Teachers of children aged 8 to 12 want a class to see and feel that water in a closed circuit carries movement and force. An educational supplier, which sells to schools and toy shops, needs a wooden hydraulic toy forklift kit for this lesson.

The children build it at their desks, by hand, without tools or glue. They fill it with water at a sink, push it across a table, pick up the small crate that comes with it, lift it, carry it and set it down. The moving water must be in plain view. After the lesson the kit comes apart for the next class, and a leaking circuit must come out without stripping the whole truck. It is used indoors and dried after filling. Built trucks wait on a shelf, which sets the size.

| Need | Target or limit |
|---|---|
| Volume | 3,000 kits a year |
| Size when built, in every position | at most 400 long, 120 wide, 240 high (mm) |
| Mass, filled, without a load | at most 400 g |
| Load in the crate | 50 g, without tipping on a level table |
| Lift of the crate off the table | at least 40 mm |
| Child's force on the control | 10 N steady, 15 N peak |
| Hands off | the load stays where it was left |
| Driving up to the crate | works when 5 mm off line to either side |
| Careless hand | 50 N on the control or the cab roof breaks nothing |
| Toy safety | EN 71-1 and EN 71-3 |
| Cost | at most EUR 8 a kit, ex works |

# The design

**What a child's fingers can lift**

The carriage, crate and 50 g load weigh about 1.1 N. A bought 10 ml syringe makes a clear, cheap cylinder. Its 15.9 mm bore gives 199 mm², so 10 N makes 0.5 bar. A 5 ml syringe of about 12.5 mm bore would use 4.9 ml for the 40 mm lift and leave nothing for a poor fill. With 10 ml, I can use 47 mm of stroke and move 9.3 ml.

I use two equal syringes: one bought item, and the forks move as far as the hand does. A larger control syringe would show a force ratio, but needs a second set of seats.

I allow 3 N of drag for each piston. The crate hangs 59 mm ahead of the lift axis, and the carriage plates guide over 32 mm. With friction of 0.3, that adds 2 × 0.3 × 1.1 × 59 / 32 = 1.2 N. The hand needs 1.1 + 1.2 + 6 = 8.3 N of its 10 N. The same 6 N of drag holds the 1.1 N when the child lets go, so there is no valve.

**Which way up the lift syringe stands**

With its nozzle down, pushing would lift, which is what a child expects. But the 85.3 mm barrel then stands on a 15 mm tube bend, and its thumb disc never comes below 100 mm. The carriage would have to reach from there to the table, with extra mass ahead of the front wheels. With the nozzle up, the disc comes down to 46 mm and the carriage stays short. The price is that pulling lifts, by suction. A 10 N pull less one piston's drag is 7 N on the water, or 0.35 bar below the air outside, so suction has room to spare.

**Where the hand works**

A hand-held control on a long tube would be a loose item on the shelf, and would flex the tube at its nozzle. I lay the control syringe along the truck on a housing, with its plunger out behind. Fully out, the truck is 363 mm long.

A 50 N push acts 64.2 mm above the deck and tries to lift the housing's rear feet: 50 × 64.2 / 78.5 = 41 N. Two cross pins through the feet, under the deck, pass this to the deck. The chassis sides shut the pins in. Only bands hold the deck to the chassis; that hold has to be worked out.

**Cutting 31 shapes from one board**

The kit needs 55 panels in 31 shapes. Steel-rule dies at perhaps EUR 300 each would add EUR 3.10 to every kit in the first year, too much of EUR 8. Routing would need a cutter of 1.5 mm or less for the smallest notches. I cut every panel by laser, in one pass, from 3 mm MDF. Plywood costs more and is weaker across its face grain, which matters in small tabs that point both ways. The panels weigh about 280 g. In 6 mm board they would weigh 560 g and break the mass limit.

**Joints that forgive the board**

Board varies by about 0.2 mm, so a plain press fit would be loose in one batch and split the next. Most slots are 3.25 mm wide and accept 3.2 mm board. The tabs that must hold stand proud, with notches for a stretched rubber band, which holds the panel down. Eighteen bands in five trade sizes do this. Only the crate and the control syringe's uprights use tight slots, 0.1 mm under, which need a trial joint on each batch of board. Four MDF keys with spring legs click the cab to the housing and mast.

**Holding smooth barrels**

Each 17.3 mm barrel lies in three U-shaped seats 17.6 mm wide, under a cap. Its finger flange sits in slots that take push and pull. On the control syringe, the cap's slot has 0.3 mm of play and the base's has 0.6 mm. The uprights spring a little, so the cap bears first and then both share. I estimate 30 N of the 50 N on the cap, still to be tested.

**Mast, carriage and their stops**

Two cross plates slide in 3.5 mm slots in the mast sides. Two notched catch plates hold the thumb disc between them. The carriage meets the mast's front plate at the top and the slot ends at the bottom, 1 mm after the crate has landed, which frees the forks.

The control has no inward stop. A 50 N push puts 44 N on the lower slot ends. The lift axis lies nearer the rear pair, which takes three quarters of it, or 16.5 N at each end. They rest on a 2.8 mm web: 16.5 × 3.6 / 3.85 mm³ = 15 MPa, against about 23 MPa for thin MDF. Sharp slot corners eat into that margin, so the open slot below should go.

The crate's ends have no feet. That leaves 56 mm for tines 43 mm wide, or 6.5 mm to either side.

**A truck that is nose-heavy**

The load sits 101 mm ahead of the front axle. I estimate tipping at 66 g with the forks down, so I leave out a counterweight.

The 39 mm wheels turn freely on 3 mm steel axles, cut from wire and zinc plated. A spacer keeps each wheel clear of the band along the chassis, and a bought polyethylene sleeve retains it. A hand on the roof's front corner puts about 43 N on one wheel: 43 × 6.5 / 2.65 mm³ = 105 MPa in the axle, below its 235 MPa yield.

**Tube and water**

One soft PVC tube, 3 mm bore and 183 mm long, joins the nozzles. Both ends are on the frame, so it does not flex in use. At 50 N the water reaches 2.5 bar and pushes the tube off with 0.25 MPa × 16 mm² = 4 N. I estimate that a wet end still grips with 6 N after the PVC has relaxed, to be tested. The tube is toy grade, for EN 71-3. There are no wires.

**Building it and reaching the water**

Chassis, deck, wheels and housing come first. The mast is built lying down, then stood in the deck, and the cab follows. The syringes and tube are filled with about 16 ml at the sink, bled, dried and laid in as one sealed set. The upper catch, carriage plate, two caps, mast front plate and roof close over it. Taking five bands off frees the set again.

**Check against the brief**

- **Volume:** 3,000 a year needs no tooling for the panels; laser hours to be worked out.
- **Size:** met, 363 × 101.5 × 217 mm at the longest, within 400 × 120 × 240.
- **Mass:** about 310 g dry and 330 g filled, by estimate; to be weighed.
- **Load:** 50 g is within the estimated 66 g; to be tested.
- **Lift:** met, 46 mm at the crate, or 45 mm once the forks droop by the play in their guides, against 40.
- **Hand force:** 8.3 N by calculation; seal drag to be tested, also at the start, where the 15 N peak leaves each seal about 6 N.
- **Hands off:** 6 N holds 1.1 N; to be tested with wet seals.
- **Off line:** 6.5 mm, or about 5 mm with the carriage pushed to one side and turned by the play in its guides; to be tested. Thin board takes it below 5 mm, so the crate must be 3 mm wider.
- **Careless hand:** to be tested. The roof sees 50 × 53 / 4 / 71 mm³ = 9 MPa when the load is spread along it, and more under a thumb at its edge. A 50 N pull meets only a 0.3 mm bead; the plunger needs a firmer stop.
- **EN 71:** to be tested.
- **Water in view:** from the sides and above; from ahead only once the mast's front plate and barrel cap get windows.
- **Taking apart:** by hand; reach to the keys' legs to be tried.
- **Cost:** not costed; laser time and parts must be priced before release. One board, one process, equal syringes and stock bands serve it.

Some weak spots stay open. Bare MDF swells if left wet, so it needs sealing. Rubber bands age, so the kit needs spares. The lowered tines clear the table by only 0.7 mm, and the play in the guides lets their tips touch it; their undersides must taper up. The wheels have no brake, so one hand steadies the truck while the other works the plunger. A loaded truck may tip on a nose-down slope of only about 4 degrees; more needs a tail weight.

design.py (build123d, millimetres) builds the pieces and their assembly, and ends with product, the parts list, where each made piece names the folder of its shop programs. Its other words: bodies: what moves as one, the first standing still; joins: how the copies of a body hold; joints: a tree, each at 0 in the pose drawn; holds_by: the pair that keeps a setting, or hand, or load; loose: taken away before the rest moves; flexible: thin and springy; stops: copies that meet at the end of a range; couples: gears, screws, belts and cables; rolls: how it runs on the floor; cables: drawn only; order: each copy with the way it comes from, and how far; show: about six seconds of the product at work; along: threaded on before the wire is fixed; tube: a soft hose that may be pinched shut; in_place: wound, tied or threaded where it sits; carries: the load of its use; yearly: how many are made in a year; spec: the ratings, loads, sizes and flows of such a product; drives: what moves each axis; tools: tool points with their payload. Part 1 of 2:

FILE: design.py
"""Wooden hydraulic forklift kit: laser-cut MDF panels, held by rubber bands, with a lift worked by two syringes.

Stations are measured forward from the rear axle (X), from the centre plane to the middle of a panel (Y), and up from the floor (Z).
"""

from math import acos, atan2, cos, pi, radians, sin, tan

from build123d import *


# Board and joints
BOARD = 3
HALF = BOARD / 2
PLAY = 0.25  # of a tab in its slot
EASE = PLAY / 2  # shoulders that space two panels stand back to the walls of their slots, so that board of 3 +- 0.2 goes together
GRIP = 0.1  # a tight slot is this much under its tab; a trial joint on each batch of board sets it
TAB, WIDE_TAB, FRONT_TAB = 10, 19, 9
NOTCH, TAB_HEAD, HEAD_R = 2, 1.5, 0.5  # a band lies in the notches under a tab's head
BAND_WIDE, BAND_THICK = 1.5, 1
CORNER_R = 2
SIDES = (-1, 1)

# Wheels
WHEEL_D, WHEELBASE = 39, 117
AXLE_X, AXLE_Z = (0, WHEELBASE), WHEEL_D / 2
AXLE_D, AXLE_CHAMFER = 3, 0.3
AXLE_HOLE, END_PLAY = 3.3, 0.25  # END_PLAY lies between each two of chassis, spacer, wheel and retainer
SPOKES, SPOKE_WIDE, SPOKE_ANGLES = 4, 2, (96, 69)
HUB_R, RIM_R, OPENING_R = 7.4, 11.7, 2
DART = (10.7, 13.7, 2.1, 0.7)
SPACER_D = 18
RETAINER_D, RETAINER_LONG, RETAINER_BORE = 8.5, 5.5, 2.9

# Chassis and deck
CHASSIS_X, CHASSIS_Y, CHASSIS_BOTTOM, CHASSIS_R = (-30, 145), 37, 19, 4
LOBE_R = 8  # round each axle hole
MEMBER_X, MEMBER_TAB_Z = (-23.8, 138.8), 33.8
DECK_X, DECK_WIDE, DECK_TOP, DECK_R = (-32.5, 146), 89, 51.5, 6
DECK_UNDER = DECK_TOP - BOARD
DECK_TAB_X = (1.5, 95)
SPACER_Y = CHASSIS_Y + BOARD + END_PLAY
WHEEL_Y = SPACER_Y + BOARD + END_PLAY
RETAINER_Y = WHEEL_Y + HALF + END_PLAY + RETAINER_LONG / 2
AXLE_LONG = 2 * RETAINER_Y + RETAINER_LONG  # each retainer is pressed flush with its end against the table, which sets the end play

# Syringe, 10 ml
BORE, BARREL_D, BARREL_LONG, SHOULDER, CONE = 15.9, 17.3, 85.3, 73.5, 2.5
LUER_D, LUER_TAPER, NOZZLE_BORE = 4, 0.06, 2  # 6% Luer slip nozzle, ISO 80369-7
FLANGE_LONG, FLANGE_WIDE, FLANGE_THICK, WING_R = 29.4, 21, 2, 7
DISC_D, DISC_THICK = 18.5, 1.4
TREADS, TREAD_PITCH, TREAD_WIDE, TREAD_DEEP, DISC_RIM = 7, 2.2, 1, 0.2, 1  # grooves for the thumb
STEM_LONG, RIB_WIDE, RIB_THICK, WAIST, TAPER = 85, 14, 1.2, 9.6, (5, 19)
PAD_D, PAD_THICK, PAD_AT = 4, 1.6, (14, 30)  # ejector pads on the ribs
SEAM_WIDE, SEAM_THICK, SEAM_AT = 0.4, 1.4, (19, 27)  # mould seams across the ribs
BEAD_HIGH, BEAD_LONG = 0.3, 1  # in the barrel's mouth, it keeps the piston in
BACKING_D, KNOB_NECK, KNOB_D, KNOB = 14.6, 6, 9, (1.5, 2.7)
PISTON_LONG, PISTON_CONE, LIP, LIP_SQUEEZE, WAIST_DEEP = 5, 2, 1.3, 0.04, 0.6  # the lips are drawn as the bore squeezes them, not free
SEAT_PLAY = 0.3
SEAT_D = BARREL_D + SEAT_PLAY
SEAT_PITCH, SEATS = 13, 3  # each barrel lies in three saddles

# Housing and tail
FRAME_Y = 16.5  # housing sides and mast sides
FRAME_INNER, FRAME_OUTER = FRAME_Y - HALF, FRAME_Y + HALF
KEY_X, KEY_Z = (40.5, 116.3), 57.5
HOUSING_X, HOUSING_TOP, HOUSING_R = (-29.5, 78.5), 100.5, 3
HOUSING_TOP_TAB_X = (-17, 42)
HOUSING_FEET = ((0, TAB), (KEY_X[0], WIDE_TAB))
PIN_HIGH, PIN_WEB = 6, 4  # a cross pin under the deck runs through each pair of feet, and takes the plunger's tilting moment
PIN_Z, PIN_LONG = DECK_UNDER - PIN_HIGH / 2, 2 * (CHASSIS_Y - HALF - PLAY)
TAIL_GAP = 0.5  # between tail piece and housing side
TAIL_Y, TAIL_TIP, TAIL_R = FRAME_Y - BOARD - TAIL_GAP, (-37.8, 77), 39
TAIL_FRONT, TAIL_FOOT_X = -8, -17
REAR_WALL_X, REAR_WALL_TOP, REAR_WALL_TAB_Z = -30.5, 96, 75.3
FRONT_WALL_X = 49.5

# Cradle of the control syringe
BASE_X, BASE_WIDE, BASE_R = (-28.5, 55), 48, 3
BASE_TOP = HOUSING_TOP + BOARD
CONTROL_Z, CONTROL_FLANGE_X, CONTROL_DISC_X = 115.7, -25.5, -100.5
UPRIGHT_X, UPRIGHT_WIDE, LEG_NOTCH = -5, 27, 1.2
CAP_X, CAP_WIDE, CAP_R = (-31.5, 16.5), 35, 3
CAP_UNDER = CONTROL_Z + SEAT_D / 2
BASE_FLANGE_SLOT, CAP_FLANGE_SLOT, FLANGE_PLAY = 12, 15.5, 0.3  # the slots take the barrel's push and pull
BASE_FLANGE_PLAY = 0.6  # the uprights are tight in base and cap and spring 0.15, so the cap bears first and both wings share the load

# Cab
CAB_X, CAB_Y, CAB_TOP = (-4.5, 145), 26.5, 159.5
CAB_BACK, CAB_BROW, CAB_HIP, CAB_NOSE = 64.5, 111.5, 97.6, 92  # back pillar X, roof's front X, where the slopes begin Z
CAB_SLOPE = 30
CAB_R, CAB_TOE_R, CAB_NOSE_R, CAB_HIP_R = 4, 9, 12, 10
DOOR_X, DOOR_Z, DOOR_STEP, DOOR_KNEE = (73.5, 123.5), (63, 150), (106.3, 71.5), 114.3
WINDOW = ((14, 88.2), (54.7, 88.2), (CAB_BACK, 98), (CAB_BACK, 119.2), (60, 121.6), (12.5, 93.3))
SCREEN_AT, SCREEN_ANGLE = (123.3, 125.7), 115
SCREEN_WIDE = 24
ROOF_X, ROOF_LONG, ROOF_WIDE, ROOF_R = 88.2, 47.5, 64, 6
KEY_HOLE_HIGH = 10.6
KEY_HEAD, KEY_GRIP_D, KEY_GRIP_AT, KEY_NECK = 15.2, 8, 7.5, 6.6
KEY_WAIST, KEY_SLIT, KEY_LAND, KEY_NOSE, KEY_LEAD = 9, 5, 1, 4, 15  # two spring legs snap in behind the housing or mast side
KEY_REACH = CAB_Y + HALF - FRAME_INNER + PLAY  # from the head to the barbs

# Mast
MAST_X, MAST_DEEP, MAST_Z, MAST_R = 163, 34, (22.5, 205), 6
MAST_REAR, MAST_FRONT = MAST_X - MAST_DEEP / 2, MAST_X + MAST_DEEP / 2
GUIDE_PITCH, GUIDE_WIDE, GUIDE_Z = 18, 3.5, (31, 119)
GUIDE_X = (MAST_X - GUIDE_PITCH / 2, MAST_X + GUIDE_PITCH / 2)
FOOT_SLOT_LONG, FOOT_SLOT_Z = 25, 26.6  # an open slot across the mast's foot
BRACE_TOE, BRACE_TOE_R, BRACE_ANGLE, BRACE_DEEP = (82.5, 66.2), 4, 35, 8.3
BRACE_WINDOW_X, BRACE_WINDOW_Z, BRACE_WINDOW_R = (88.5, 106.5, 136), (59.5, 67), 1
MAST_FEET = ((92, TAB), (KEY_X[1], WIDE_TAB))
SPUR_X, SPUR_Z = 133, 30  # the mast's foot laps into the front cross member
TIE_X, TIE_TAB_Z, TIE_Z = 142.8, (66, 94), (58, 102)
LATTICE_WIDE, LATTICE_HIGH, LATTICE_PITCH = 15, 10.2, 17
LATTICE_Z, LATTICE_BOTTOM, LATTICE_R, LATTICE_LOW_R = 162.4, 138.3, 1, 0.7
REAR_PLATE_X, REAR_TAB_Z = 151, (139, 188)
FRONT_PLATE_WIDE, FRONT_PLATE_Z, FRONT_TAB_Z = 50, (117.5, 199), (129, 188)

# Seat of the lift syringe
LIFT_X = 158.5
LIFT_FLANGE_Z, SEAT_BOTTOM = 115.5, 111.5
COLLAR_Z = 141
COLLAR_WIDE, COLLAR_TABS_WIDE, BARREL_CAP_TOP = 29.2, 25, 160.5
BARREL_WINDOW, REAR_FLANGE_SLOT, FRONT_FLANGE_SLOT = 13, 23.6, 12.6
BARREL_CAP_X = LIFT_X + SEAT_D / 2 + HALF

# Carriage
CARRIAGE_Z, CARRIAGE_TAB_PITCH = 85, 19.2
CARRIAGE_TAB_Z = (CARRIAGE_Z - CARRIAGE_TAB_PITCH / 2, CARRIAGE_Z + CARRIAGE_TAB_PITCH / 2)
SLIDE_PLAY = 0.5
CROSS_PLATE_HIGH, THROAT = 32, 14.5  # the lift plunger comes in from the front, through throat and window
CATCH_WIDE, CATCH_TONGUE, CATCH_NOTCH, CATCH_PROUD = 27, 22, 10.6, 1.5
CATCH_PLAY = 0.5  # of two catches and the thumb disc in a cross plate's window
FORK_Y = FRAME_OUTER + SLIDE_PLAY + HALF
FORK_X, FORK_TOP, FORK_R, FORK_HEEL = (149.5, 180.7), 106.5, 6, (9, 10.8)
TINE_Z, TINE_TIP = (38.7, 48), 253.5
FORK_TAB_Z = (56.4, 98.8)
GUARD_Z, GUARD_WIDE, GUARD_WAIST, GUARD_WING = (48.5, 108.5), 55, 44, 20
LIFT_UP = FRONT_PLATE_Z[0] - GUARD_Z[1]
LIFT_DOWN = CARRIAGE_Z - CROSS_PLATE_HIGH / 2 - GUIDE_Z[0]

# Crate
CRATE_X, CRATE_LONG, CRATE_WIDE, CRATE_HIGH = 217.6, 62.5, 62, 46
POCKET_HIGH, SIDE_POCKET, FOOT_R = 11, 24, 2.5
CRATE_END_AT, CRATE_TAB_UP, EAR, EAR_R = 28, 30.5, 3, 1
FLOOR_UP, FLOOR_TAB_PITCH = 15.5, 31.4
CRATE_Z = TINE_Z[1] - POCKET_HIGH
CRATE_INNER = CRATE_WIDE - 2 * BOARD

# Tube
TUBE_D, TUBE_BORE, TUBE_SOCKET = 5.8, 3, 9  # PVC of 75 Shore A grips a nozzle with about 8 bar, three times what a hand puts into the water
TUBE_GRIP = 0.05  # each end is stretched from its bore to the nozzle's 4 to 4.5, and is drawn so, without its bulge
WATER_D = 1.8  # the water fills barrels and tube, and is drawn as a thread that passes the nozzles
SAG_R, ARCH_R, ARCH_RISE = 67, 12, 1.5
CONTROL_TIP_X, LIFT_TIP_Z = CONTROL_FLANGE_X + BARREL_LONG, LIFT_FLANGE_Z + BARREL_LONG

ABOVE = (Align.CENTER, Align.MIN)
ON_END = (Align.CENTER, Align.CENTER, Align.MIN)
UP, LEFT, DOWN, RIGHT = 0, 90, 180, 270  # the way a tab points


def middle(pair):
    return (pair[0] + pair[1]) / 2


def span(pair):
    return pair[1] - pair[0]


def datum(u, v):
    """A sketch plane on which the station (u, v) is the piece's origin."""
    return Plane(origin=(-u, -v, 0))


class Outline(BaseSketchObject):
    """A polygon through corners (u, v), or (u, v, radius) where the corner is rounded."""

    def __init__(self, *corners, rotation=0, mode=Mode.ADD):
        with BuildSketch() as shape:
            Polygon(*[corner[:2] for corner in corners], align=None)
            for u, v, radius in (corner for corner in corners if len(corner) == 3):
                fillet(shape.vertices().sort_by_distance((u, v, 0))[0], radius)
        super().__init__(shape.sketch, rotation, None, mode)


class Tab(BaseSketchObject):
    """A tab that ends flush with the panel that it enters."""

    def __init__(self, wide, way):
        with BuildSketch() as shape:
            with Locations((0, -EASE)):
                Rectangle(wide, EASE + BOARD, align=ABOVE)
        super().__init__(shape.sketch, way, None, Mode.ADD)


class BandTab(BaseSketchObject):
    """A tab that stands proud, with a head over the notches in which a rubber band lies."""

    def __init__(self, wide, way, left=NOTCH, right=NOTCH):
        top = BOARD + BAND_WIDE + TAB_HEAD
        with BuildSketch() as shape:
            Outline((-wide / 2, -EASE), (wide / 2, -EASE), (wide / 2, top, HEAD_R), (-wide / 2, top, HEAD_R))
            for side, deep in zip(SIDES, (left, right)):
                if deep:
                    with Locations((side * (wide - deep) / 2, BOARD)):
                        Rectangle(deep, BAND_WIDE, align=ABOVE, mode=Mode.SUBTRACT)
        super().__init__(shape.sketch, way, None, Mode.ADD)


class Slot(BaseSketchObject):
    """The slot for a tab of that width."""

    def __init__(self, wide, angle=0, play=PLAY):
        with BuildSketch() as shape:
            Rectangle(wide + play, BOARD + play)
        super().__init__(shape.sketch, angle, None, Mode.SUBTRACT)


class KeyHole(BaseSketchObject):
    """A cross, whose level arm takes the key."""

    def __init__(self):
        with BuildSketch() as shape:
            Rectangle(TAB + PLAY, BOARD + PLAY)
            Rectangle(BOARD + PLAY, KEY_HOLE_HIGH)
        super().__init__(shape.sketch, 0, None, Mode.SUBTRACT)


class Saddle(BaseSketchObject):
    """A U round a syringe's barrel, with a band tab on each leg."""

    def __init__(self, wide, deep, tabs_wide):
        leg = (tabs_wide - SEAT_D) / 2
        with BuildSketch() as shape:
            with Locations((0, -deep)):
                Rectangle(wide, deep + SEAT_D / 2, align=ABOVE)
            with Locations(((SEAT_D + leg) / 2, SEAT_D / 2)):
                BandTab(leg, UP, left=0, right=LEG_NOTCH)
            mirror(about=Plane.YZ)
        super().__init__(shape.sketch, 0, None, Mode.ADD)


class Seat(BaseSketchObject):
    """The opening of a saddle."""

    def __init__(self):
        with BuildSketch() as shape:
            Circle(SEAT_D / 2)
            Rectangle(SEAT_D, SEAT_D, align=ABOVE)
        super().__init__(shape.sketch, 0, None, Mode.SUBTRACT)


# ---------------------------------------------------------------- chassis and wheels


def make_chassis_side():
    with BuildPart() as part:
        with BuildSketch(datum(0, AXLE_Z)):
            with Locations((middle(CHASSIS_X), CHASSIS_BOTTOM)):
                RectangleRounded(span(CHASSIS_X), DECK_UNDER - CHASSIS_BOTTOM, CHASSIS_R, align=ABOVE)
            with Locations([(x, AXLE_Z) for x in AXLE_X]):
                Circle(LOBE_R)
                Circle(AXLE_HOLE / 2, mode=Mode.SUBTRACT)
            with Locations([(x, DECK_UNDER) for x in DECK_TAB_X]):
                BandTab(WIDE_TAB, UP)
            with Locations([(x, MEMBER_TAB_Z) for x in MEMBER_X]):
                Slot(TAB, 90)
        extrude(amount=BOARD)
    return part.part


def cross_member(laps):
    with BuildPart() as part:
        with BuildSketch(datum(0, MEMBER_TAB_Z)):
            with Locations((0, CHASSIS_BOTTOM)):
                Rectangle(2 * (CHASSIS_Y - HALF - EASE), DECK_UNDER - CHASSIS_BOTTOM, align=ABOVE)
            with Locations((CHASSIS_Y - HALF, MEMBER_TAB_Z)):
                BandTab(TAB, RIGHT)
            mirror(about=Plane.YZ)
            for y in laps:
                with Locations((y, SPUR_Z - PLAY)):
                    Rectangle(BOARD + PLAY, DECK_TOP - SPUR_Z, align=ABOVE, mode=Mode.SUBTRACT)
        extrude(amount=BOARD)
    return part.part


def make_rear_cross_member():
    return cross_member(laps=())


def make_front_cross_member():
    return cross_member(laps=(-FRAME_Y, FRAME_Y))


def make_deck():
    with BuildPart() as part:
        with BuildSketch():
            with Locations((middle(DECK_X), 0)):
                RectangleRounded(span(DECK_X), DECK_WIDE, DECK_R)
            for side in SIDES:
                with Locations([(x, side * CHASSIS_Y) for x in DECK_TAB_X], [(x, side * CAB_Y) for x in KEY_X]):
                    Slot(WIDE_TAB)
                for x, wide in HOUSING_FEET + MAST_FEET:
                    with Locations((x, side * FRAME_Y)):
                        Slot(wide)
                with Locations((TAIL_FOOT_X, side * TAIL_Y)):
                    Slot(TAB)
                with Locations((DECK_X[1], side * FRAME_Y)):
                    Slot(2 * (DECK_X[1] - SPUR_X))
            with Locations((FRONT_WALL_X, 0)):
                Slot(TAB, 90)
        extrude(amount=BOARD)
    return part.part


def make_wheel():
    tip, base, half, corner = DART
    with BuildSketch() as openings:
        Circle(RIM_R)
        Circle(HUB_R, mode=Mode.SUBTRACT)
        with PolarLocations(RIM_R, SPOKES):
            Rectangle(RIM_R, SPOKE_WIDE, mode=Mode.SUBTRACT)
        fillet(openings.vertices(), OPENING_R)
    with BuildPart() as part:
        with BuildSketch():
            Circle(WHEEL_D / 2)
            add(openings.sketch, mode=Mode.SUBTRACT)
            with PolarLocations(0, SPOKES):
                Outline((tip, 0, corner), (base, -half, corner), (base, half, corner), mode=Mode.SUBTRACT)
            Circle(AXLE_HOLE / 2, mode=Mode.SUBTRACT)
        extrude(amount=BOARD)
    return part.part


def make_wheel_spacer():
    with BuildPart() as part:
        with BuildSketch():
            Circle(SPACER_D / 2)
            Circle(AXLE_HOLE / 2, mode=Mode.SUBTRACT)
        extrude(amount=BOARD)
    return part.part


def make_axle():
    with BuildPart() as part:
        Cylinder(AXLE_D / 2, AXLE_LONG)
        chamfer(part.edges().filter_by(GeomType.CIRCLE), AXLE_CHAMFER)
    return part.part


def make_retainer():
    with BuildPart() as part:
        Cylinder(RETAINER_D / 2, RETAINER_LONG, align=ON_END)
        Hole(RETAINER_BORE / 2)
        chamfer(part.edges().filter_by(GeomType.CIRCLE), AXLE_CHAMFER)
    return part.part


# ---------------------------------------------------------------- housing and cradle


def make_housing_side():
    rear, front = HOUSING_X
    toe = DECK_UNDER - PIN_HIGH - PLAY - PIN_WEB
    with BuildPart() as part:
        with BuildSketch(datum(0, DECK_TOP)):
            Outline((rear, DECK_TOP, CORNER_R), (front, DECK_TOP, CORNER_R), (front, HOUSING_TOP, HOUSING_R), (rear, HOUSING_TOP, CORNER_R))
            with Locations([(x, HOUSING_TOP) for x in HOUSING_TOP_TAB_X]):
                BandTab(TAB, UP)
            for x, wide in HOUSING_FEET:
                Outline((x - wide / 2, DECK_TOP), (x - wide / 2, toe, CORNER_R), (x + wide / 2, toe, CORNER_R), (x + wide / 2, DECK_TOP))
                with Locations((x, PIN_Z)):
                    Rectangle(BOARD + PLAY, PIN_HIGH + 2 * PLAY, mode=Mode.SUBTRACT)
            with Locations((KEY_X[0], KEY_Z)):
                Slot(KEY_WAIST)
        extrude(amount=BOARD)
    return part.part


def make_housing_pin():  # the chassis sides shut it in
    with BuildPart() as part:
        with BuildSketch():
            RectangleRounded(PIN_LONG, PIN_HIGH, CORNER_R)
        extrude(amount=BOARD)
    return part.part


def make_tail_piece():
    tip_x, tip_z = TAIL_TIP
    with BuildPart() as part:
        with BuildSketch(datum(TAIL_FOOT_X, DECK_TOP)):
            with Locations((tip_x + TAIL_R, tip_z)):
                Circle(TAIL_R)
            with Locations((TAIL_FRONT, DECK_TOP)):
                Rectangle(TAIL_R, HOUSING_TOP - DECK_TOP, align=(Align.MAX, Align.MIN), mode=Mode.INTERSECT)
            with Locations((TAIL_FOOT_X, DECK_TOP)):
                Tab(TAB, DOWN)
            with Locations((REAR_WALL_X, REAR_WALL_TAB_Z)):
                Slot(WIDE_TAB, 90)
        extrude(amount=BOARD)
    return part.part


def make_housing_rear_wall():
    with BuildPart() as part:
        with BuildSketch(datum(0, DECK_TOP)):
            with Locations((0, DECK_TOP)):
                Rectangle(2 * (TAIL_Y - HALF - EASE), REAR_WALL_TOP - DECK_TOP, align=ABOVE)
            with Locations((TAIL_Y - HALF, REAR_WALL_TAB_Z)):
                Tab(WIDE_TAB, RIGHT)
            mirror(about=Plane.YZ)
        extrude(amount=BOARD)
    return part.part


def make_housing_front_wall():
    high = HOUSING_TOP - DECK_TOP
    with BuildPart() as part:
        with BuildSketch():
            Rectangle(2 * (FRAME_INNER - EASE), high, align=ABOVE)
            Tab(TAB, DOWN)
            with Locations((0, high)):
                Tab(TAB, UP)
        extrude(amount=BOARD)
    return part.part


def make_cradle_base():
    with BuildPart() as part:
        with BuildSketch(datum(UPRIGHT_X, 0)):
            with Locations((middle(BASE_X), 0)):
                RectangleRounded(span(BASE_X), BASE_WIDE, BASE_R)
            with Locations([(x, side * FRAME_Y) for x in HOUSING_TOP_TAB_X for side in SIDES]):
                Slot(TAB)
            with Locations((UPRIGHT_X, 0)), GridLocations(SEAT_PITCH, 0, SEATS, 1):
                Slot(WIDE_TAB, 90, play=-GRIP)
            with Locations((FRONT_WALL_X, 0)):
                Slot(TAB, 90)
            with Locations((CONTROL_FLANGE_X + FLANGE_THICK / 2, 0)):
                Rectangle(FLANGE_THICK + BASE_FLANGE_PLAY, BASE_FLANGE_SLOT, mode=Mode.SUBTRACT)
        extrude(amount=BOARD)
    return part.part


def make_cradle_upright():
    deep = CONTROL_Z - BASE_TOP
    with BuildPart() as part:
        with BuildSketch():
            Saddle(UPRIGHT_WIDE, deep, UPRIGHT_WIDE)
            with Locations((0, -deep)):
                BandTab(WIDE_TAB, DOWN)
            Seat()
        extrude(amount=BOARD)
    return part.part


def make_cradle_cap():
    leg = (UPRIGHT_WIDE - SEAT_D) / 2
    with BuildPart() as part:
        with BuildSketch(datum(UPRIGHT_X, 0)):
            with Locations((middle(CAP_X), 0)):
                RectangleRounded(span(CAP_X), CAP_WIDE, CAP_R)
            with Locations((UPRIGHT_X, 0)), GridLocations(SEAT_PITCH, SEAT_D + leg, SEATS, 2):
                Slot(leg, 90, play=-GRIP)
            with Locations((CONTROL_FLANGE_X + FLANGE_THICK / 2, 0)):
                Rectangle(FLANGE_THICK + FLANGE_PLAY, CAP_FLANGE_SLOT, mode=Mode.SUBTRACT)
        extrude(amount=BOARD)
    return part.part


# ---------------------------------------------------------------- cab


def make_cab_side():
    rear, front = CAB_X
    (door_rear, door_front), (sill, lintel), (step_x, step_z) = DOOR_X, DOOR_Z, DOOR_STEP
    shoulder = CAB_HIP + (CAB_BACK - rear) * tan(radians(CAB_SLOPE))
    with BuildPart() as part:
        with BuildSketch(datum(KEY_X[0], DECK_TOP)):
            Outline((rear, DECK_TOP), (front, DECK_TOP, CAB_TOE_R), (front, CAB_NOSE, CAB_NOSE_R), (CAB_BROW, CAB_TOP, CAB_R),
                    (CAB_BACK, CAB_TOP, CAB_R), (CAB_BACK, shoulder), (rear, CAB_HIP, CAB_HIP_R))
            Outline((door_rear, sill), (step_x, sill), (step_x, step_z, CAB_R), (door_front, step_z), (door_front, DOOR_KNEE), (step_x, lintel), (door_rear, lintel), mode=Mode.SUBTRACT)
            Outline(*WINDOW, mode=Mode.SUBTRACT)
            with Locations((ROOF_X, CAB_TOP)):
                BandTab(WIDE_TAB, UP)
            with Locations([(x, DECK_TOP) for x in KEY_X]):
                Tab(WIDE_TAB, DOWN)
            with Locations([(x, KEY_Z) for x in KEY_X]):
                KeyHole()
            with Locations(SCREEN_AT):
                Slot(WIDE_TAB, SCREEN_ANGLE)
        extrude(amount=BOARD)
    return part.part


def make_windscreen_bar():
    with BuildPart() as part:
        with BuildSketch():
            Rectangle(2 * (CAB_Y - HALF - EASE), SCREEN_WIDE)
            with Locations((CAB_Y - HALF, 0)):
                Tab(WIDE_TAB, RIGHT)
            mirror(about=Plane.YZ)
        extrude(amount=BOARD)
    return part.part


def make_roof():
    with BuildPart() as part:
        with BuildSketch():
            RectangleRounded(ROOF_LONG, ROOF_WIDE, ROOF_R)
            with Locations([(0, side * CAB_Y) for side in SIDES]):
                Slot(WIDE_TAB)
        extrude(amount=BOARD)
    return part.part


def make_cab_key():
    """It clicks in under a thumb, and lets go when the tips of its legs are pinched together."""
    side, waist, slit = TAB / 2, KEY_WAIST / 2, KEY_SLIT / 2
    tip = KEY_REACH + KEY_LAND + KEY_NOSE
    with BuildPart() as part:
        with BuildSketch():
            Outline((slit, 0), (side, 0), (side, BOARD), (waist, KEY_REACH - BOARD - 2 * PLAY), (waist, KEY_REACH), (side, KEY_REACH), (side, KEY_REACH + KEY_LAND),
                    (side - KEY_NOSE * tan(radians(KEY_LEAD)), tip, HEAD_R), (slit, tip, HEAD_R))
            mirror(about=Plane.YZ)
            Rectangle(KEY_HEAD, BOARD, align=(Align.CENTER, Align.MAX))
            Rectangle(KEY_NECK, KEY_GRIP_AT, align=(Align.CENTER, Align.MAX))
            with Locations((0, -KEY_GRIP_AT)):
                Circle(KEY_GRIP_D / 2)
        extrude(amount=BOARD)
        fillet(part.edges().filter_by(Axis.Z).sort_by_distance((0, 0, HALF))[:2], HALF)
    return part.part


# ---------------------------------------------------------------- mast


def lattice():
    """Three pairs of triangles, two diamonds between them, and a half diamond at each end."""
    w, h, r = LATTICE_WIDE / 2, LATTICE_HIGH / 2, LATTICE_R
    low = LATTICE_BOTTOM - (LATTICE_Z - 1.5 * LATTICE_PITCH)
    low_w = w * (h - low) / h
    with BuildSketch() as windows:
        with GridLocations(0, LATTICE_PITCH, 1, 3):
            Outline((0, 0, r), (w, -h, r), (w, h, r))
        mirror(about=Plane.YZ)
        with GridLocations(0, LATTICE_PITCH, 1, 2):
            Outline((w, 0, r), (0, h, r), (-w, 0, r), (0, -h, r))
        with Locations((0, 1.5 * LATTICE_PITCH)):
            Outline((w, 0, r), (-w, 0, r), (0, -h, r))
        with Locations((0, -1.5 * LATTICE_PITCH)):
            Outline((low_w, low, LATTICE_LOW_R), (0, h, r), (-low_w, low, LATTICE_LOW_R))
    return windows.sketch


def make_mast_side():
    (foot, top), (toe_x, toe_z) = MAST_Z, BRACE_TOE
    (window_rear, step_x, window_front), (window_low, step_z) = BRACE_WINDOW_X, BRACE_WINDOW_Z
    heel = MEMBER_X[1] + HALF

    def brace(x):
        return toe_z + (x - toe_x) * tan(radians(BRACE_ANGLE))

    window = [(window_rear, window_low), (step_x, window_low), (step_x, step_z), (window_front, step_z), *[(x, brace(x) - BRACE_DEEP) for x in (window_front, window_rear)]]
    windows = lattice()
    with BuildPart() as part:
        with BuildSketch(datum(MAST_X, DECK_TOP)):
            Outline((MAST_FRONT, foot, CORNER_R), (MAST_FRONT, top, MAST_R), (MAST_REAR, top, MAST_R), (MAST_REAR, brace(MAST_REAR), MAST_R), (toe_x, toe_z, BRACE_TOE_R),
                    (toe_x, DECK_TOP), (SPUR_X, DECK_TOP), (SPUR_X, SPUR_Z, CORNER_R), (heel, SPUR_Z), (heel, foot, CORNER_R))
            Outline(*[(x, z, BRACE_WINDOW_R) for x, z in window], mode=Mode.SUBTRACT)
            for x, wide in MAST_FEET:
                with Locations((x, DECK_TOP)):
                    BandTab(wide, DOWN)
            with Locations([(MAST_FRONT, z) for z in FRONT_TAB_Z]):
                BandTab(FRONT_TAB, RIGHT)
            with Locations([(x, middle(GUIDE_Z)) for x in GUIDE_X]):
                Rectangle(GUIDE_WIDE, span(GUIDE_Z), mode=Mode.SUBTRACT)
            with Locations([(REAR_PLATE_X, z) for z in REAR_TAB_Z], [(TIE_X, z) for z in TIE_TAB_Z]):
                Slot(TAB, 90)
            with Locations((MAST_X, FOOT_SLOT_Z)):
                Slot(FOOT_SLOT_LONG)
            with Locations((KEY_X[1], KEY_Z)):
                Slot(KEY_WAIST)
            with Locations((MAST_X, LATTICE_Z)):
                add(windows, mode=Mode.SUBTRACT)
        extrude(amount=BOARD)
    return part.part


def make_brace_tie():
    with BuildPart() as part:
        with BuildSketch(datum(0, middle(TIE_Z))):
            with Locations((0, middle(TIE_Z))):
                Rectangle(2 * (FRAME_INNER - EASE), span(TIE_Z))
            with Locations([(FRAME_INNER, z) for z in TIE_TAB_Z]):
                Tab(TAB, RIGHT)
            mirror(about=Plane.YZ)
        extrude(amount=BOARD)
    return part.part


def make_mast_rear_plate():
    with BuildPart() as part:
        with BuildSketch(datum(0, COLLAR_Z)):
            with Locations((0, SEAT_BOTTOM)):
                Rectangle(2 * (FRAME_INNER - EASE), FRONT_PLATE_Z[1] - SEAT_BOTTOM, align=ABOVE)
                Rectangle(BARREL_WINDOW, LIFT_FLANGE_Z + SHOULDER + CONE - SEAT_BOTTOM, align=ABOVE, mode=Mode.SUBTRACT)
            with Locations([(FRAME_INNER, z) for z in REAR_TAB_Z]):
                BandTab(TAB, RIGHT)
            mirror(about=Plane.YZ)
            with Locations((0, COLLAR_Z)), GridLocations(0, SEAT_PITCH, 1, SEATS):
                Slot(WIDE_TAB)
            with Locations((0, LIFT_FLANGE_Z + FLANGE_THICK / 2)):
                Rectangle(REAR_FLANGE_SLOT, FLANGE_THICK + FLANGE_PLAY, mode=Mode.SUBTRACT)
        extrude(amount=BOARD)
    return part.part


def make_mast_front_plate():
    with BuildPart() as part:
        with BuildSketch(datum(0, FRONT_PLATE_Z[0])):
            with Locations((0, middle(FRONT_PLATE_Z))):
                RectangleRounded(FRONT_PLATE_WIDE, span(FRONT_PLATE_Z), CORNER_R)
            with Locations([(side * FRAME_Y, z) for side in SIDES for z in FRONT_TAB_Z]):
                Slot(FRONT_TAB, 90)
        extrude(amount=BOARD)
    return part.part


def make_barrel_collar():
    deep = LIFT_X - REAR_PLATE_X - HALF
    with BuildPart() as part:
        with BuildSketch():
            Saddle(COLLAR_WIDE, deep, COLLAR_TABS_WIDE)
            with Locations((0, -deep)):
                BandTab(WIDE_TAB, DOWN)
            Seat()
        extrude(amount=BOARD)
    return part.part


def make_barrel_cap():
    leg = (COLLAR_TABS_WIDE - SEAT_D) / 2
    with BuildPart() as part:
        with BuildSketch(datum(0, COLLAR_Z)):
            with Locations((0, SEAT_BOTTOM)):
                RectangleRounded(COLLAR_WIDE, BARREL_CAP_TOP - SEAT_BOTTOM, CORNER_R, align=ABOVE)
            with Locations((0, COLLAR_Z)), GridLocations(SEAT_D + leg, SEAT_PITCH, 2, SEATS):
                Slot(leg)
            with Locations((0, LIFT_FLANGE_Z + FLANGE_THICK / 2)):
                Rectangle(FRONT_FLANGE_SLOT, FLANGE_THICK + FLANGE_PLAY, mode=Mode.SUBTRACT)
        extrude(amount=BOARD)
    return part.part


# ---------------------------------------------------------------- carriage and crate


def make_carriage_cross_plate():
    with BuildPart() as part:
        with BuildSketch(datum(0, CARRIAGE_Z)):
            with Locations((0, CARRIAGE_Z)):
                Rectangle(2 * (FORK_Y - HALF - EASE), CROSS_PLATE_HIGH)
                Rectangle(CATCH_TONGUE + PLAY, 2 * BOARD + DISC_THICK + CATCH_PLAY, mode=Mode.SUBTRACT)
                Rectangle(THROAT, CROSS_PLATE_HIGH, align=ABOVE, mode=Mode.SUBTRACT)
            with Locations([(FORK_Y - HALF, z) for z in CARRIAGE_TAB_Z]):
                BandTab(TAB, RIGHT)
            mirror(about=Plane.YZ)
        extrude(amount=BOARD)
    return part.part


def make_plunger_catch():  # it slides through both cross plates like a drawer, and the carriage's front plate shuts its head in
    tip, head = GUIDE_X[0] - HALF - CATCH_PROUD, (GUIDE_X[1] + HALF + PLAY, FORK_X[1] - PLAY)
    with BuildPart() as part:
        with BuildSketch(datum(LIFT_X, 0)):
            Outline((tip, -CATCH_TONGUE / 2, CATCH_PROUD), (head[0], -CATCH_TONGUE / 2), (head[0], CATCH_TONGUE / 2), (tip, CATCH_TONGUE / 2, CATCH_PROUD))
            with Locations((middle(head), 0)):
                RectangleRounded(span(head), CATCH_WIDE, HEAD_R)
            with Locations((LIFT_X, 0)):
                Circle(CATCH_NOTCH / 2, mode=Mode.SUBTRACT)
                Rectangle(GUIDE_PITCH, CATCH_NOTCH, align=(Align.MAX, Align.CENTER), mode=Mode.SUBTRACT)
        extrude(amount=BOARD)
    return part.part


def make_fork_side():
    (rear, front), (under, over), (heel_x, heel_z) = FORK_X, TINE_Z, FORK_HEEL
    tip_r = span(TINE_Z) / 2
    with BuildPart() as part:
        with BuildSketch(datum(MAST_X, CARRIAGE_Z)):
            Outline((rear + heel_x, under), (TINE_TIP - tip_r, under), (TINE_TIP - tip_r, over), (front, over), (front, FORK_TOP), (rear, FORK_TOP, FORK_R), (rear, under + heel_z))
            with Locations((TINE_TIP - tip_r, middle(TINE_Z))):
                Circle(tip_r)
            with Locations([(front, z) for z in FORK_TAB_Z]):
                BandTab(FRONT_TAB, RIGHT)
            with Locations([(x, z) for x in GUIDE_X for z in CARRIAGE_TAB_Z]):
                Slot(TAB, 90)
        extrude(amount=BOARD)
    return part.part


def make_carriage_front_plate():
    low, high = GUARD_Z
    with BuildPart() as part:
        with BuildSketch(datum(0, middle(GUARD_Z))):
            with Locations((0, middle(GUARD_Z))):
                Rectangle(GUARD_WAIST, span(GUARD_Z))
            with Locations((0, low + GUARD_WING / 2), (0, high - GUARD_WING / 2)):
                RectangleRounded(GUARD_WIDE, GUARD_WING, CORNER_R)
            with Locations([(side * FORK_Y, z) for side in SIDES for z in FORK_TAB_Z]):
                Slot(FRONT_TAB, 90)
        extrude(amount=BOARD)
    return part.part


def make_crate_side():
    end, pocket = CRATE_LONG / 2, SIDE_POCKET / 2
    with BuildPart() as part:
        with BuildSketch():
            Outline((0, POCKET_HIGH), (pocket, POCKET_HIGH), (pocket, 0, FOOT_R), (end, 0, FOOT_R), (end, CRATE_HIGH), (0, CRATE_HIGH))
            with Locations((end, CRATE_TAB_UP)):
                RectangleRounded(2 * EAR, TAB, EAR_R)
            with Locations((CRATE_END_AT, CRATE_TAB_UP)):
                Slot(TAB, 90, play=-GRIP)
            with Locations((FLOOR_TAB_PITCH / 2, FLOOR_UP)):
                Slot(TAB, play=-GRIP)
            mirror(about=Plane.YZ)
        extrude(amount=BOARD)
    return part.part


def make_crate_end():  # it has no feet, so the tines find their way in from 6.5 to either side
    with BuildPart() as part:
        with BuildSketch():
            with Locations((0, POCKET_HIGH)):
                Rectangle(CRATE_INNER, CRATE_HIGH - POCKET_HIGH, align=ABOVE)
            with Locations((CRATE_INNER / 2, CRATE_TAB_UP)):
                Tab(TAB, RIGHT)
            mirror(about=Plane.YZ)
        extrude(amount=BOARD)
    return part.part


def make_crate_floor():
    with BuildPart() as part:
        with BuildSketch():
            Rectangle(2 * CRATE_END_AT - BOARD - PLAY, CRATE_INNER)
            with Locations((0, CRATE_INNER / 2)), GridLocations(FLOOR_TAB_PITCH, 0, 2, 1):
                Tab(TAB, UP)
            mirror(about=Plane.XZ)
        extrude(amount=BOARD)
    return part.part


# ---------------------------------------------------------------- syringes and tube, bought


def make_barrel():
    root = LUER_D + LUER_TAPER * (BARREL_LONG - SHOULDER - CONE)
    wall = (BARREL_D - BORE) / 2
    wing = FLANGE_LONG / 2 - WING_R
    slant = acos((FLANGE_WIDE / 2 - WING_R) / wing)
    with BuildPart() as part:
        with BuildSketch():
            Circle(FLANGE_WIDE / 2)
            with Locations((wing, 0)):
                Circle(WING_R)
            near, far = (FLANGE_WIDE / 2 * cos(slant), FLANGE_WIDE / 2 * sin(slant)), (wing + WING_R * cos(slant), WING_R * sin(slant))
            Outline((near[0], -near[1]), (far[0], -far[1]), far, near)
            mirror(about=Plane.YZ)
            Circle(BORE / 2, mode=Mode.SUBTRACT)
        extrude(amount=FLANGE_THICK)
        with BuildSketch(Plane.XZ):
            Outline((BORE / 2, BEAD_LONG), (BORE / 2 - BEAD_HIGH, BEAD_LONG), (BORE / 2 - BEAD_HIGH, 0), (BARREL_D / 2, 0), (BARREL_D / 2, SHOULDER), (root / 2, SHOULDER + CONE), (LUER_D / 2, BARREL_LONG),
                    (NOZZLE_BORE / 2, BARREL_LONG), (NOZZLE_BORE / 2, SHOULDER + CONE - wall), (BORE / 2, SHOULDER - wall))
        revolve(axis=Axis.Z)
    return part.part


def make_plunger():
    rib = ((WAIST / 2, 0), (WAIST / 2, TAPER[0]), (RIB_WIDE / 2, TAPER[1]), (RIB_WIDE / 2, STEM_LONG))
    with BuildPart() as part:
        Cylinder(DISC_D / 2, DISC_THICK, align=ON_END)
        with BuildSketch(Plane.XZ, Plane.YZ):
            Outline(*rib, *[(-u, v) for u, v in reversed(rib)])
        extrude(amount=RIB_THICK / 2, both=True)
        with BuildSketch(Plane.XZ):
            with Locations([(side * RIB_WIDE / 4, z) for side in SIDES for z in PAD_AT]):
                Circle(PAD_D / 2)
        extrude(amount=PAD_THICK / 2, both=True)
        with BuildSketch(Plane.XZ):
            with Locations([(0, z) for z in SEAM_AT]):
                Rectangle(RIB_WIDE, SEAM_WIDE, align=ABOVE)
        extrude(amount=SEAM_THICK / 2, both=True)
        with BuildSketch():
            with GridLocations(0, TREAD_PITCH, 1, TREADS):
                Rectangle(DISC_D, TREAD_WIDE)
            Circle(DISC_D / 2 - DISC_RIM, mode=Mode.INTERSECT)
        extrude(amount=TREAD_DEEP, mode=Mode.SUBTRACT)
        with BuildSketch(Plane.XZ):
            with Locations((0, STEM_LONG)):
                Outline((0, -RIB_THICK), (BACKING_D / 2, -RIB_THICK), (BACKING_D / 2, 0), (KNOB_NECK / 2, 0), (KNOB_NECK / 2, KNOB[0]), (KNOB_D / 2, KNOB[0]), (KNOB_D / 2, KNOB[1]), (0, KNOB[1]))
        revolve(axis=Axis.Z)
    return part.part


def make_piston():
    lip, waist = BORE / 2 + LIP_SQUEEZE, BORE / 2 - WAIST_DEEP
    with BuildPart() as part:
        with BuildSketch(Plane.XZ):
            Outline((KNOB_NECK / 2, 0), (lip, 0), (lip, LIP), (waist, LIP + WAIST_DEEP), (waist, PISTON_LONG - LIP - WAIST_DEEP), (lip, PISTON_LONG - LIP), (lip, PISTON_LONG),
                    (0, PISTON_LONG + PISTON_CONE), (0, KNOB[1]), (KNOB_D / 2, KNOB[1]), (KNOB_D / 2, KNOB[0]), (KNOB_NECK / 2, KNOB[0]))
        revolve(axis=Axis.Z)
    return part.part


def tube_way():
    """Centre line from the control nozzle's tip (the origin) to the lift nozzle's: a sag, a straight and an arch."""
    end = Vector(LIFT_X - CONTROL_TIP_X, 0, LIFT_TIP_Z - CONTROL_Z)
    sag, arch = Vector(0, 0, SAG_R), end + Vector(-ARCH_R, 0, ARCH_RISE)
    apart = arch - sag
    climb = atan2(apart.Z, apart.X) + pi / 2 - acos((SAG_R + ARCH_R) / apart.length)
    out = Vector(sin(climb), 0, -cos(climb))
    with BuildLine() as way:
        TangentArc((0, 0, 0), sag + out * SAG_R, tangent=(1, 0, 0))
        straight = Line(sag + out * SAG_R, arch - out * ARCH_R)
        top = TangentArc(straight @ 1, end + Vector(0, 0, ARCH_RISE), tangent=straight % 1)
        Line(top @ 1, end)
    return way.wire()


def make_tube():
    way = tube_way()
    tip = LUER_D - TUBE_GRIP
    with BuildPart() as part:
        with BuildSketch(Plane.YZ):
            Circle(TUBE_D / 2)
            Circle(TUBE_BORE / 2, mode=Mode.SUBTRACT)
        sweep(path=way)
        with Locations(Plane((0, 0, 0), z_dir=(-1, 0, 0)), Plane(way @ 1, z_dir=(0, 0, -1))):  # each end is stretched over its nozzle
            Cylinder(TUBE_D / 2, TUBE_SOCKET, align=ON_END)
            Cone(tip / 2, (tip + LUER_TAPER * TUBE_SOCKET) / 2, TUBE_SOCKET, align=ON_END, mode=Mode.SUBTRACT)
    return part.part


# ---------------------------------------------------------------- rubber bands, bought


def necks(*tabs):
    """From where to where a band runs round tabs (station, width) that stand in a row."""
    return min(at - wide / 2 for at, wide in tabs) + NOTCH, max(at + wide / 2 for at, wide in tabs) - NOTCH


SEAT_ROW = (SEATS - 1) * SEAT_PITCH + BOARD
DECK_NECKS = necks(*[(x, WIDE_TAB) for x in DECK_TAB_X])
BASE_NECKS = necks(*[(x, TAB) for x in HOUSING_TOP_TAB_X])
REAR_NECKS = necks(*[(z, TAB) for z in REAR_TAB_Z])
FRONT_NECKS = necks(*[(z, FRONT_TAB) for z in FRONT_TAB_Z])
FORK_NECKS = necks(*[(z, FRONT_TAB) for z in FORK_TAB_Z])
LOOPS = {  # the rectangle that each band is stretched round, to about 1.5 to 2 times its free length; its trade size; its colour
    "Chassis band": (span(MEMBER_X) + BOARD, TAB - 2 * NOTCH, 19, "yellow"),
    "Deck band": (span(DECK_NECKS), BOARD, 16, "pink"),
    "Mast foot band": (span(necks(*MAST_FEET)), 2 * FRAME_OUTER, 12, "pink"),
    "Cradle band": (span(BASE_NECKS), BOARD, 12, "pink"),
    "Upright band": (SEAT_ROW, WIDE_TAB - 2 * NOTCH, 8, "pink"),
    "Cradle cap band": (SEAT_ROW, UPRIGHT_WIDE - 2 * LEG_NOTCH, 10, "pink"),
    "Roof band": (WIDE_TAB - 2 * NOTCH, 2 * (CAB_Y + HALF), 12, "yellow"),
    "Mast side band": (BOARD, span(REAR_NECKS), 10, "yellow"),
    "Mast front band": (2 * FRAME_OUTER, span(FRONT_NECKS), 16, "yellow"),
    "Collar band": (WIDE_TAB - 2 * NOTCH, SEAT_ROW, 8, "green"),
    "Barrel cap band": (COLLAR_TABS_WIDE - 2 * LEG_NOTCH, SEAT_ROW, 10, "green"),
    "Fork band": (GUIDE_PITCH + BOARD, span(necks(*[(z, TAB) for z in CARRIAGE_TAB_Z])), 10, "pink"),
    "Carriage band": (2 * (FORK_Y + HALF), span(FORK_NECKS), 12, "green"),
}
BAND_COLOURS = {"yellow": "#e3e070 plastic", "pink": "#f2808f plastic", "green": "#b9dd7a plastic"}


def make_band(name):  # drawn stretched, but with its free section
    long, wide = LOOPS[name][:2]
    with BuildPart() as part:
        with BuildSketch():
            RectangleRounded(long + 2 * BAND_THICK, wide + 2 * BAND_THICK, BAND_THICK)
            Rectangle(long, wide, mode=Mode.SUBTRACT)
        extrude(amount=BAND_WIDE / 2, both=True)
    return part.part


# ---------------------------------------------------------------- assembly


def lengthwise(x, y, z, thick=BOARD, turn=0):
    """Places an upright piece that runs fore and aft, with the middle of its thickness at y."""
    return Plane((x, y + thick / 2, z), x_dir=(1, 0, 0), z_dir=(0, -1, 0)).location * Rot(0, 0, turn)


def crosswise(x, z, thick=BOARD):
    """Places an upright piece that runs across the truck, with the middle of its thickness at x."""
    return Plane((x - thick / 2, 0, z), x_dir=(0, 1, 0), z_dir=(1, 0, 0)).location


def in_cradle(x):
    """Places a part of the control syringe, nozzle forward and flange upright."""
    return Plane((x, 0, CONTROL_Z), x_dir=(0, 0, 1), z_dir=(1, 0, 0)).location

if __name__ == "__main__":
    band = {name: make_band(name) for name in LOOPS}
    chassis_side, wheel, spacer, axle, retainer = make_chassis_side(), make_wheel(), make_wheel_spacer(), make_axle(), make_retainer()
    housing_side, tail, upright, cab_side, key = make_housing_side(), make_tail_piece(), make_cradle_upright(), make_cab_side(), make_cab_key()
    mast_side, collar, cross_plate, catch, fork_side = make_mast_side(), make_barrel_collar(), make_carriage_cross_plate(), make_plunger_catch(), make_fork_side()
    housing_pin, crate_side, crate_end = make_housing_pin(), make_crate_side(), make_crate_end()
    barrel, plunger, piston = make_barrel(), make_plunger(), make_piston()
    lies = BAND_WIDE / 2  # a band's middle over the face that it lies on
    proud = HALF + lies  # and over the middle of that panel
    lift_disc_z = CARRIAGE_Z - DISC_THICK / 2
    assembly = Compound(children=[
        *[lengthwise(0, side * CHASSIS_Y, AXLE_Z) * chassis_side for side in SIDES],  # Chassis side
        crosswise(MEMBER_X[0], MEMBER_TAB_Z) * make_rear_cross_member(),  # Rear cross member-1
        crosswise(MEMBER_X[1], MEMBER_TAB_Z) * make_front_cross_member(),  # Front cross member-1
        Pos(0, 0, DECK_UNDER) * make_deck(),  # Deck-1
        *[lengthwise(x, 0, AXLE_Z, 0) * axle for x in AXLE_X],  # Axle
        *[lengthwise(x, side * SPACER_Y, AXLE_Z) * spacer for x in AXLE_X for side in SIDES],  # Wheel spacer
        *[lengthwise(x, side * WHEEL_Y, AXLE_Z, turn=turn) * wheel for x, turn in zip(AXLE_X, SPOKE_ANGLES) for side in SIDES],  # Wheel
        *[lengthwise(x, side * RETAINER_Y, AXLE_Z, RETAINER_LONG) * retainer for x in AXLE_X for side in SIDES],  # Retainer
        *[lengthwise(0, side * FRAME_Y, DECK_TOP) * housing_side for side in SIDES],  # Housing side
        *[crosswise(x, PIN_Z) * housing_pin for x, _ in HOUSING_FEET],  # Housing pin
        *[lengthwise(TAIL_FOOT_X, side * TAIL_Y, DECK_TOP) * tail for side in SIDES],  # Tail piece
        crosswise(REAR_WALL_X, DECK_TOP) * make_housing_rear_wall(),  # Housing rear wall-1
        crosswise(FRONT_WALL_X, DECK_TOP) * make_housing_front_wall(),  # Housing front wall-1
        Pos(UPRIGHT_X, 0, HOUSING_TOP) * make_cradle_base(),  # Cradle base-1
        *[crosswise(UPRIGHT_X + k * SEAT_PITCH, CONTROL_Z) * upright for k in (-1, 0, 1)],  # Cradle upright
        Pos(UPRIGHT_X, 0, CAP_UNDER) * make_cradle_cap(),  # Cradle cap-1
        in_cradle(CONTROL_FLANGE_X) * barrel,  # Control barrel-1
        in_cradle(CONTROL_DISC_X) * plunger,  # Control plunger-1
        in_cradle(CONTROL_DISC_X + STEM_LONG) * piston,  # Control piston-1
        *[lengthwise(KEY_X[0], side * CAB_Y, DECK_TOP) * cab_side for side in SIDES],  # Cab side
        Pos(SCREEN_AT[0], 0, SCREEN_AT[1]) * Rot(0, 90 - SCREEN_ANGLE, 0) * crosswise(0, 0) * make_windscreen_bar(),  # Windscreen bar-1
        Pos(ROOF_X, 0, CAB_TOP) * make_roof(),  # Roof-1
        *[Pos(x, side * (CAB_Y + HALF), KEY_Z - HALF) * Rot(0, 0, 90 + side * 90) * key for x in KEY_X for side in SIDES],  # Cab key
        *[lengthwise(MAST_X, side * FRAME_Y, DECK_TOP) * mast_side for side in SIDES],  # Mast side
        crosswise(TIE_X, middle(TIE_Z)) * make_brace_tie(),  # Brace tie-1
        crosswise(REAR_PLATE_X, COLLAR_Z) * make_mast_rear_plate(),  # Mast rear plate-1
        crosswise(MAST_FRONT + HALF, FRONT_PLATE_Z[0]) * make_mast_front_plate(),  # Mast front plate-1
        *[Pos(LIFT_X, 0, COLLAR_Z + k * SEAT_PITCH - HALF) * Rot(0, 0, -90) * collar for k in (-1, 0, 1)],  # Barrel collar
        crosswise(BARREL_CAP_X, COLLAR_Z) * make_barrel_cap(),  # Barrel cap-1
        Pos(LIFT_X, 0, LIFT_FLANGE_Z) * Rot(0, 0, 90) * barrel,  # Lift barrel-1
        Pos(LIFT_X, 0, lift_disc_z) * plunger,  # Lift plunger-1
        Pos(LIFT_X, 0, lift_disc_z + STEM_LONG) * piston,  # Lift piston-1
        Pos(CONTROL_TIP_X, 0, CONTROL_Z) * make_tube(),  # Tube-1
        *[crosswise(x, CARRIAGE_Z) * cross_plate for x in GUIDE_X],  # Carriage cross plate
        *[Pos(LIFT_X, 0, z) * catch for z in (lift_disc_z - BOARD, lift_disc_z + DISC_THICK)],  # Plunger catch
        *[lengthwise(MAST_X, side * FORK_Y, CARRIAGE_Z) * fork_side for side in SIDES],  # Fork side
        crosswise(FORK_X[1] + HALF, middle(GUARD_Z)) * make_carriage_front_plate(),  # Carriage front plate-1
        *[lengthwise(CRATE_X, side * (CRATE_WIDE / 2 - HALF), CRATE_Z) * crate_side for side in SIDES],  # Crate side
        *[crosswise(CRATE_X + side * CRATE_END_AT, CRATE_Z) * crate_end for side in SIDES],  # Crate end
        Pos(CRATE_X, 0, CRATE_Z + FLOOR_UP - HALF) * make_crate_floor(),  # Crate floor-1
        *[lengthwise(middle(MEMBER_X), side * (CHASSIS_Y + proud), MEMBER_TAB_Z, 0) * band["Chassis band"] for side in SIDES],  # Chassis band
        *[Pos(middle(DECK_NECKS), side * CHASSIS_Y, DECK_TOP + lies) * band["Deck band"] for side in SIDES],  # Deck band
        Pos(middle(necks(*MAST_FEET)), 0, DECK_UNDER - lies) * band["Mast foot band"],  # Mast foot band-1
        *[Pos(middle(BASE_NECKS), side * FRAME_Y, BASE_TOP + lies) * band["Cradle band"] for side in SIDES],  # Cradle band
        Pos(UPRIGHT_X, 0, HOUSING_TOP - lies) * band["Upright band"],  # Upright band-1
        Pos(UPRIGHT_X, 0, CAP_UNDER + BOARD + lies) * band["Cradle cap band"],  # Cradle cap band-1
        Pos(ROOF_X, 0, CAB_TOP + BOARD + lies) * band["Roof band"],  # Roof band-1
        *[lengthwise(REAR_PLATE_X, side * (FRAME_Y + proud), middle(REAR_NECKS), 0) * band["Mast side band"] for side in SIDES],  # Mast side band
        crosswise(MAST_FRONT + BOARD + lies, middle(FRONT_NECKS), 0) * band["Mast front band"],  # Mast front band-1
        crosswise(REAR_PLATE_X - proud, COLLAR_Z, 0) * band["Collar band"],  # Collar band-1
        crosswise(BARREL_CAP_X + proud, COLLAR_Z, 0) * band["Barrel cap band"],  # Barrel cap band-1
        *[lengthwise(MAST_X, side * (FORK_Y + proud), CARRIAGE_Z, 0) * band["Fork band"] for side in SIDES],  # Fork band
        crosswise(FORK_X[1] + BOARD + lies, middle(FORK_NECKS), 0) * band["Carriage band"],  # Carriage band-1
    ])


def copies(name, *numbers):
    return [f"{name}-{number}" for number in numbers or (1,)]


def put(names, way=None, travel=20):
    return {"put": names, "from": way, "travel": travel} if way else {"put": names}


def wind(names):
    return {"put": names, "in_place": "wound"}


PANELS = ["Chassis side", "Rear cross member", "Front cross member", "Deck", "Wheel", "Wheel spacer", "Housing side", "Housing pin", "Tail piece", "Housing rear wall", "Housing front wall",
          "Cradle base", "Cradle upright", "Cradle cap", "Cab side", "Windscreen bar", "Roof", "Cab key", "Mast side", "Brace tie", "Mast rear plate", "Mast front plate",
          "Barrel collar", "Barrel cap", "Carriage cross plate", "Plunger catch", "Fork side", "Carriage front plate", "Crate side", "Crate end", "Crate floor"]
SYRINGE = "syringe 10 ml as a hydraulic cylinder, bore 15.9, Luer slip"
CRATE = [*copies("Crate side", 1, 2), *copies("Crate end", 1, 2), "Crate floor-1"]
MEMBERS = ["Rear cross member-1", "Front cross member-1"]
TIED = {  # each band, and the pieces whose tabs it is stretched round
    **{f"Chassis band-{n}": MEMBERS for n in (1, 2)},
    **{f"Deck band-{n}": copies("Chassis side", n) for n in (1, 2)},
    **{f"Cradle band-{n}": copies("Housing side", n) for n in (1, 2)},
    **{f"Mast side band-{n}": copies("Mast rear plate") for n in (1, 2)},
    **{f"Fork band-{n}": copies("Carriage cross plate", 1, 2) for n in (1, 2)},
    "Mast foot band-1": copies("Mast side", 1, 2),
    "Upright band-1": copies("Cradle upright", 1, 2, 3),
    "Cradle cap band-1": copies("Cradle upright", 1, 2, 3),
    "Roof band-1": copies("Cab side", 1, 2),
    "Mast front band-1": copies("Mast side", 1, 2),
    "Collar band-1": copies("Barrel collar", 1, 2, 3),
    "Barrel cap band-1": copies("Barrel collar", 1, 2, 3),
    "Carriage band-1": copies("Fork side", 1, 2),
}
WHEELS = {f"{end} {hand} wheel": (f"Wheel-{2 * i + k + 1}", [x, side * WHEEL_Y, AXLE_Z])
          for i, (end, x) in enumerate(zip(("rear", "front"), AXLE_X)) for k, (hand, side) in enumerate(zip(("right", "left"), SIDES))}
TOP, FORE, AFT, NEAR, FAR = [0, 0, 1], [1, 0, 0], [-1, 0, 0], [0, -1, 0], [0, 1, 0]
PISTON_TIP = STEM_LONG + PISTON_LONG + PISTON_CONE
TUBE_WAY = Pos(CONTROL_TIP_X, 0, CONTROL_Z) * tube_way()
WATER = [  # the column of water from piston to piston, through both nozzles and the tube
    ["control plunger", [CONTROL_DISC_X + PISTON_TIP, 0, CONTROL_Z], FORE],
    *[["frame", list(TUBE_WAY @ (k / 16)), list(TUBE_WAY % (k / 16))] for k in range(17)],
    ["carriage", [LIFT_X, 0, CARRIAGE_Z - DISC_THICK / 2 + PISTON_TIP], [0, 0, -1]],
]
BACK_OUT = 80  # the truck backs this far to draw its tines out of the crate
PAYLOAD_KG = 0.05
HAND_NEWTONS, HAND_PEAK, HAND_SPEED = 10, 15, 20  # a child's fingers on the control plunger
HAND_FULL = 50  # a hand that leans on the plunger or the roof
SEAL_DRAG = 3  # of each piston; it also holds the forks where they are left
PISTON_AREA = pi * BORE**2 / 4


def bar(newtons):
    return round(10 * newtons / PISTON_AREA, 2)


product = {
    "name": "Wooden hydraulic toy forklift kit",
    "yearly": 3000,
    "pieces": {
        **{name: {"folder": name.lower().replace(" ", "_"), "material": "MDF", "finish": "MDF"} for name in PANELS},
        "Axle": {"folder": "axle", "material": "mild steel S235", "finish": "zinc steel"},
        "Retainer": {"bought": "push-on axle retainer for 3 mm rod, 8.5 x 5.5", "material": "LDPE", "finish": "#e62a35 plastic", "grams": 0.25},
        **{f"{which} barrel": {"bought": SYRINGE, "material": "PP", "finish": "clear", "grams": 3.2} for which in ("Control", "Lift")},
        **{f"{which} plunger": {"bought": SYRINGE, "material": "PP", "finish": "#cdd8db plastic", "grams": 2.9} for which in ("Control", "Lift")},
        **{f"{which} piston": {"bought": SYRINGE, "material": "TPE", "finish": "#12a88c plastic", "grams": 0.9} for which in ("Control", "Lift")},
        "Tube": {"bought": f"soft PVC tube {TUBE_BORE} x {TUBE_D}, 75 Shore A, toy grade, {TUBE_WAY.length + 2 * TUBE_SOCKET:.0f} long", "material": "PVC", "finish": "#d3ddd2 plastic", "tube": TUBE_D, "flexible": True, "grams": 4.3},
        **{name: {"bought": f"rubber band no. {size}", "material": "rubber NR", "finish": BAND_COLOURS[colour]} for name, (_, _, size, colour) in LOOPS.items()},
    },
    "bodies": {
        "frame": ["Deck-1"],  # axles, retainers and spacers count with it, though they are free to turn
        "control plunger": ["Control plunger-1", "Control piston-1"],
        "carriage": ["Lift plunger-1", "Lift piston-1", *copies("Carriage cross plate", 1, 2), *copies("Plunger catch", 1, 2), *copies("Fork side", 1, 2),
                     "Carriage front plate-1", *copies("Fork band", 1, 2), "Carriage band-1"],
        "crate": CRATE,
        **{name: [copy] for name, (copy, _) in WHEELS.items()},
    },
    "joins": [
        *[[loop, piece, "tie"] for loop, pieces in TIED.items() for piece in pieces],  # no knot: a closed band grips by its stretch
        *[[f"Retainer-{n}", f"Axle-{(n + 1) // 2}", "press"] for n in (1, 2, 3, 4)],
        *[[piece, side, "press"] for piece in CRATE[2:] for side in CRATE[:2]],
        *[[upright, plate, "press"] for upright in copies("Cradle upright", 1, 2, 3) for plate in ("Cradle base-1", "Cradle cap-1")],
        *[[key, panel, "snap"] for key, panel in zip(copies("Cab key", 1, 2, 3, 4), copies("Housing side", 1, 2) + copies("Mast side", 1, 2))],
        *[["Tube-1", f"{which} barrel-1", "press"] for which in ("Control", "Lift")],  # pushed on by hand, it grips by its stretch
    ],
    "joints": [
        {"name": "control", "type": "slide", "on": "frame", "moves": "control plunger", "at": [CONTROL_FLANGE_X, 0, CONTROL_Z], "axis": FORE, "range": [-LIFT_UP, LIFT_DOWN],
         "holds_by": ["Control piston-1", "Control barrel-1"]},
        {"name": "lift", "type": "slide", "on": "frame", "moves": "carriage", "at": [LIFT_X, 0, CARRIAGE_Z], "axis": TOP, "range": [-LIFT_DOWN, LIFT_UP],
         "holds_by": ["Lift piston-1", "Lift barrel-1"]},
        # The crate only lies on the tines, which leave its pockets as the truck backs out; it has no guide
        {"name": "crate", "type": "slide", "on": "carriage", "moves": "crate", "at": [CRATE_X, 0, TINE_Z[1]], "axis": FORE, "range": [0, BACK_OUT], "loose": True},
        *[{"name": name, "type": "hinge", "on": "frame", "moves": name, "at": at, "axis": FAR} for name, (_, at) in WHEELS.items()],
    ],
    "stops": [  # going in, the control plunger has no stop of its own: the water stops it when the carriage reaches the foot of its slots
        {"joint": "control", "at": -LIFT_UP, "between": ["Control piston-1", "Control barrel-1"]},
        {"joint": "lift", "at": LIFT_UP, "between": ["Carriage front plate-1", "Mast front plate-1"]},
        {"joint": "lift", "at": -LIFT_DOWN, "between": ["Carriage cross plate-1", "Mast side-1"]},
    ],
    "couples": [{"follows": "lift", "drive": "control", "ratio": -1, "cable": True}],
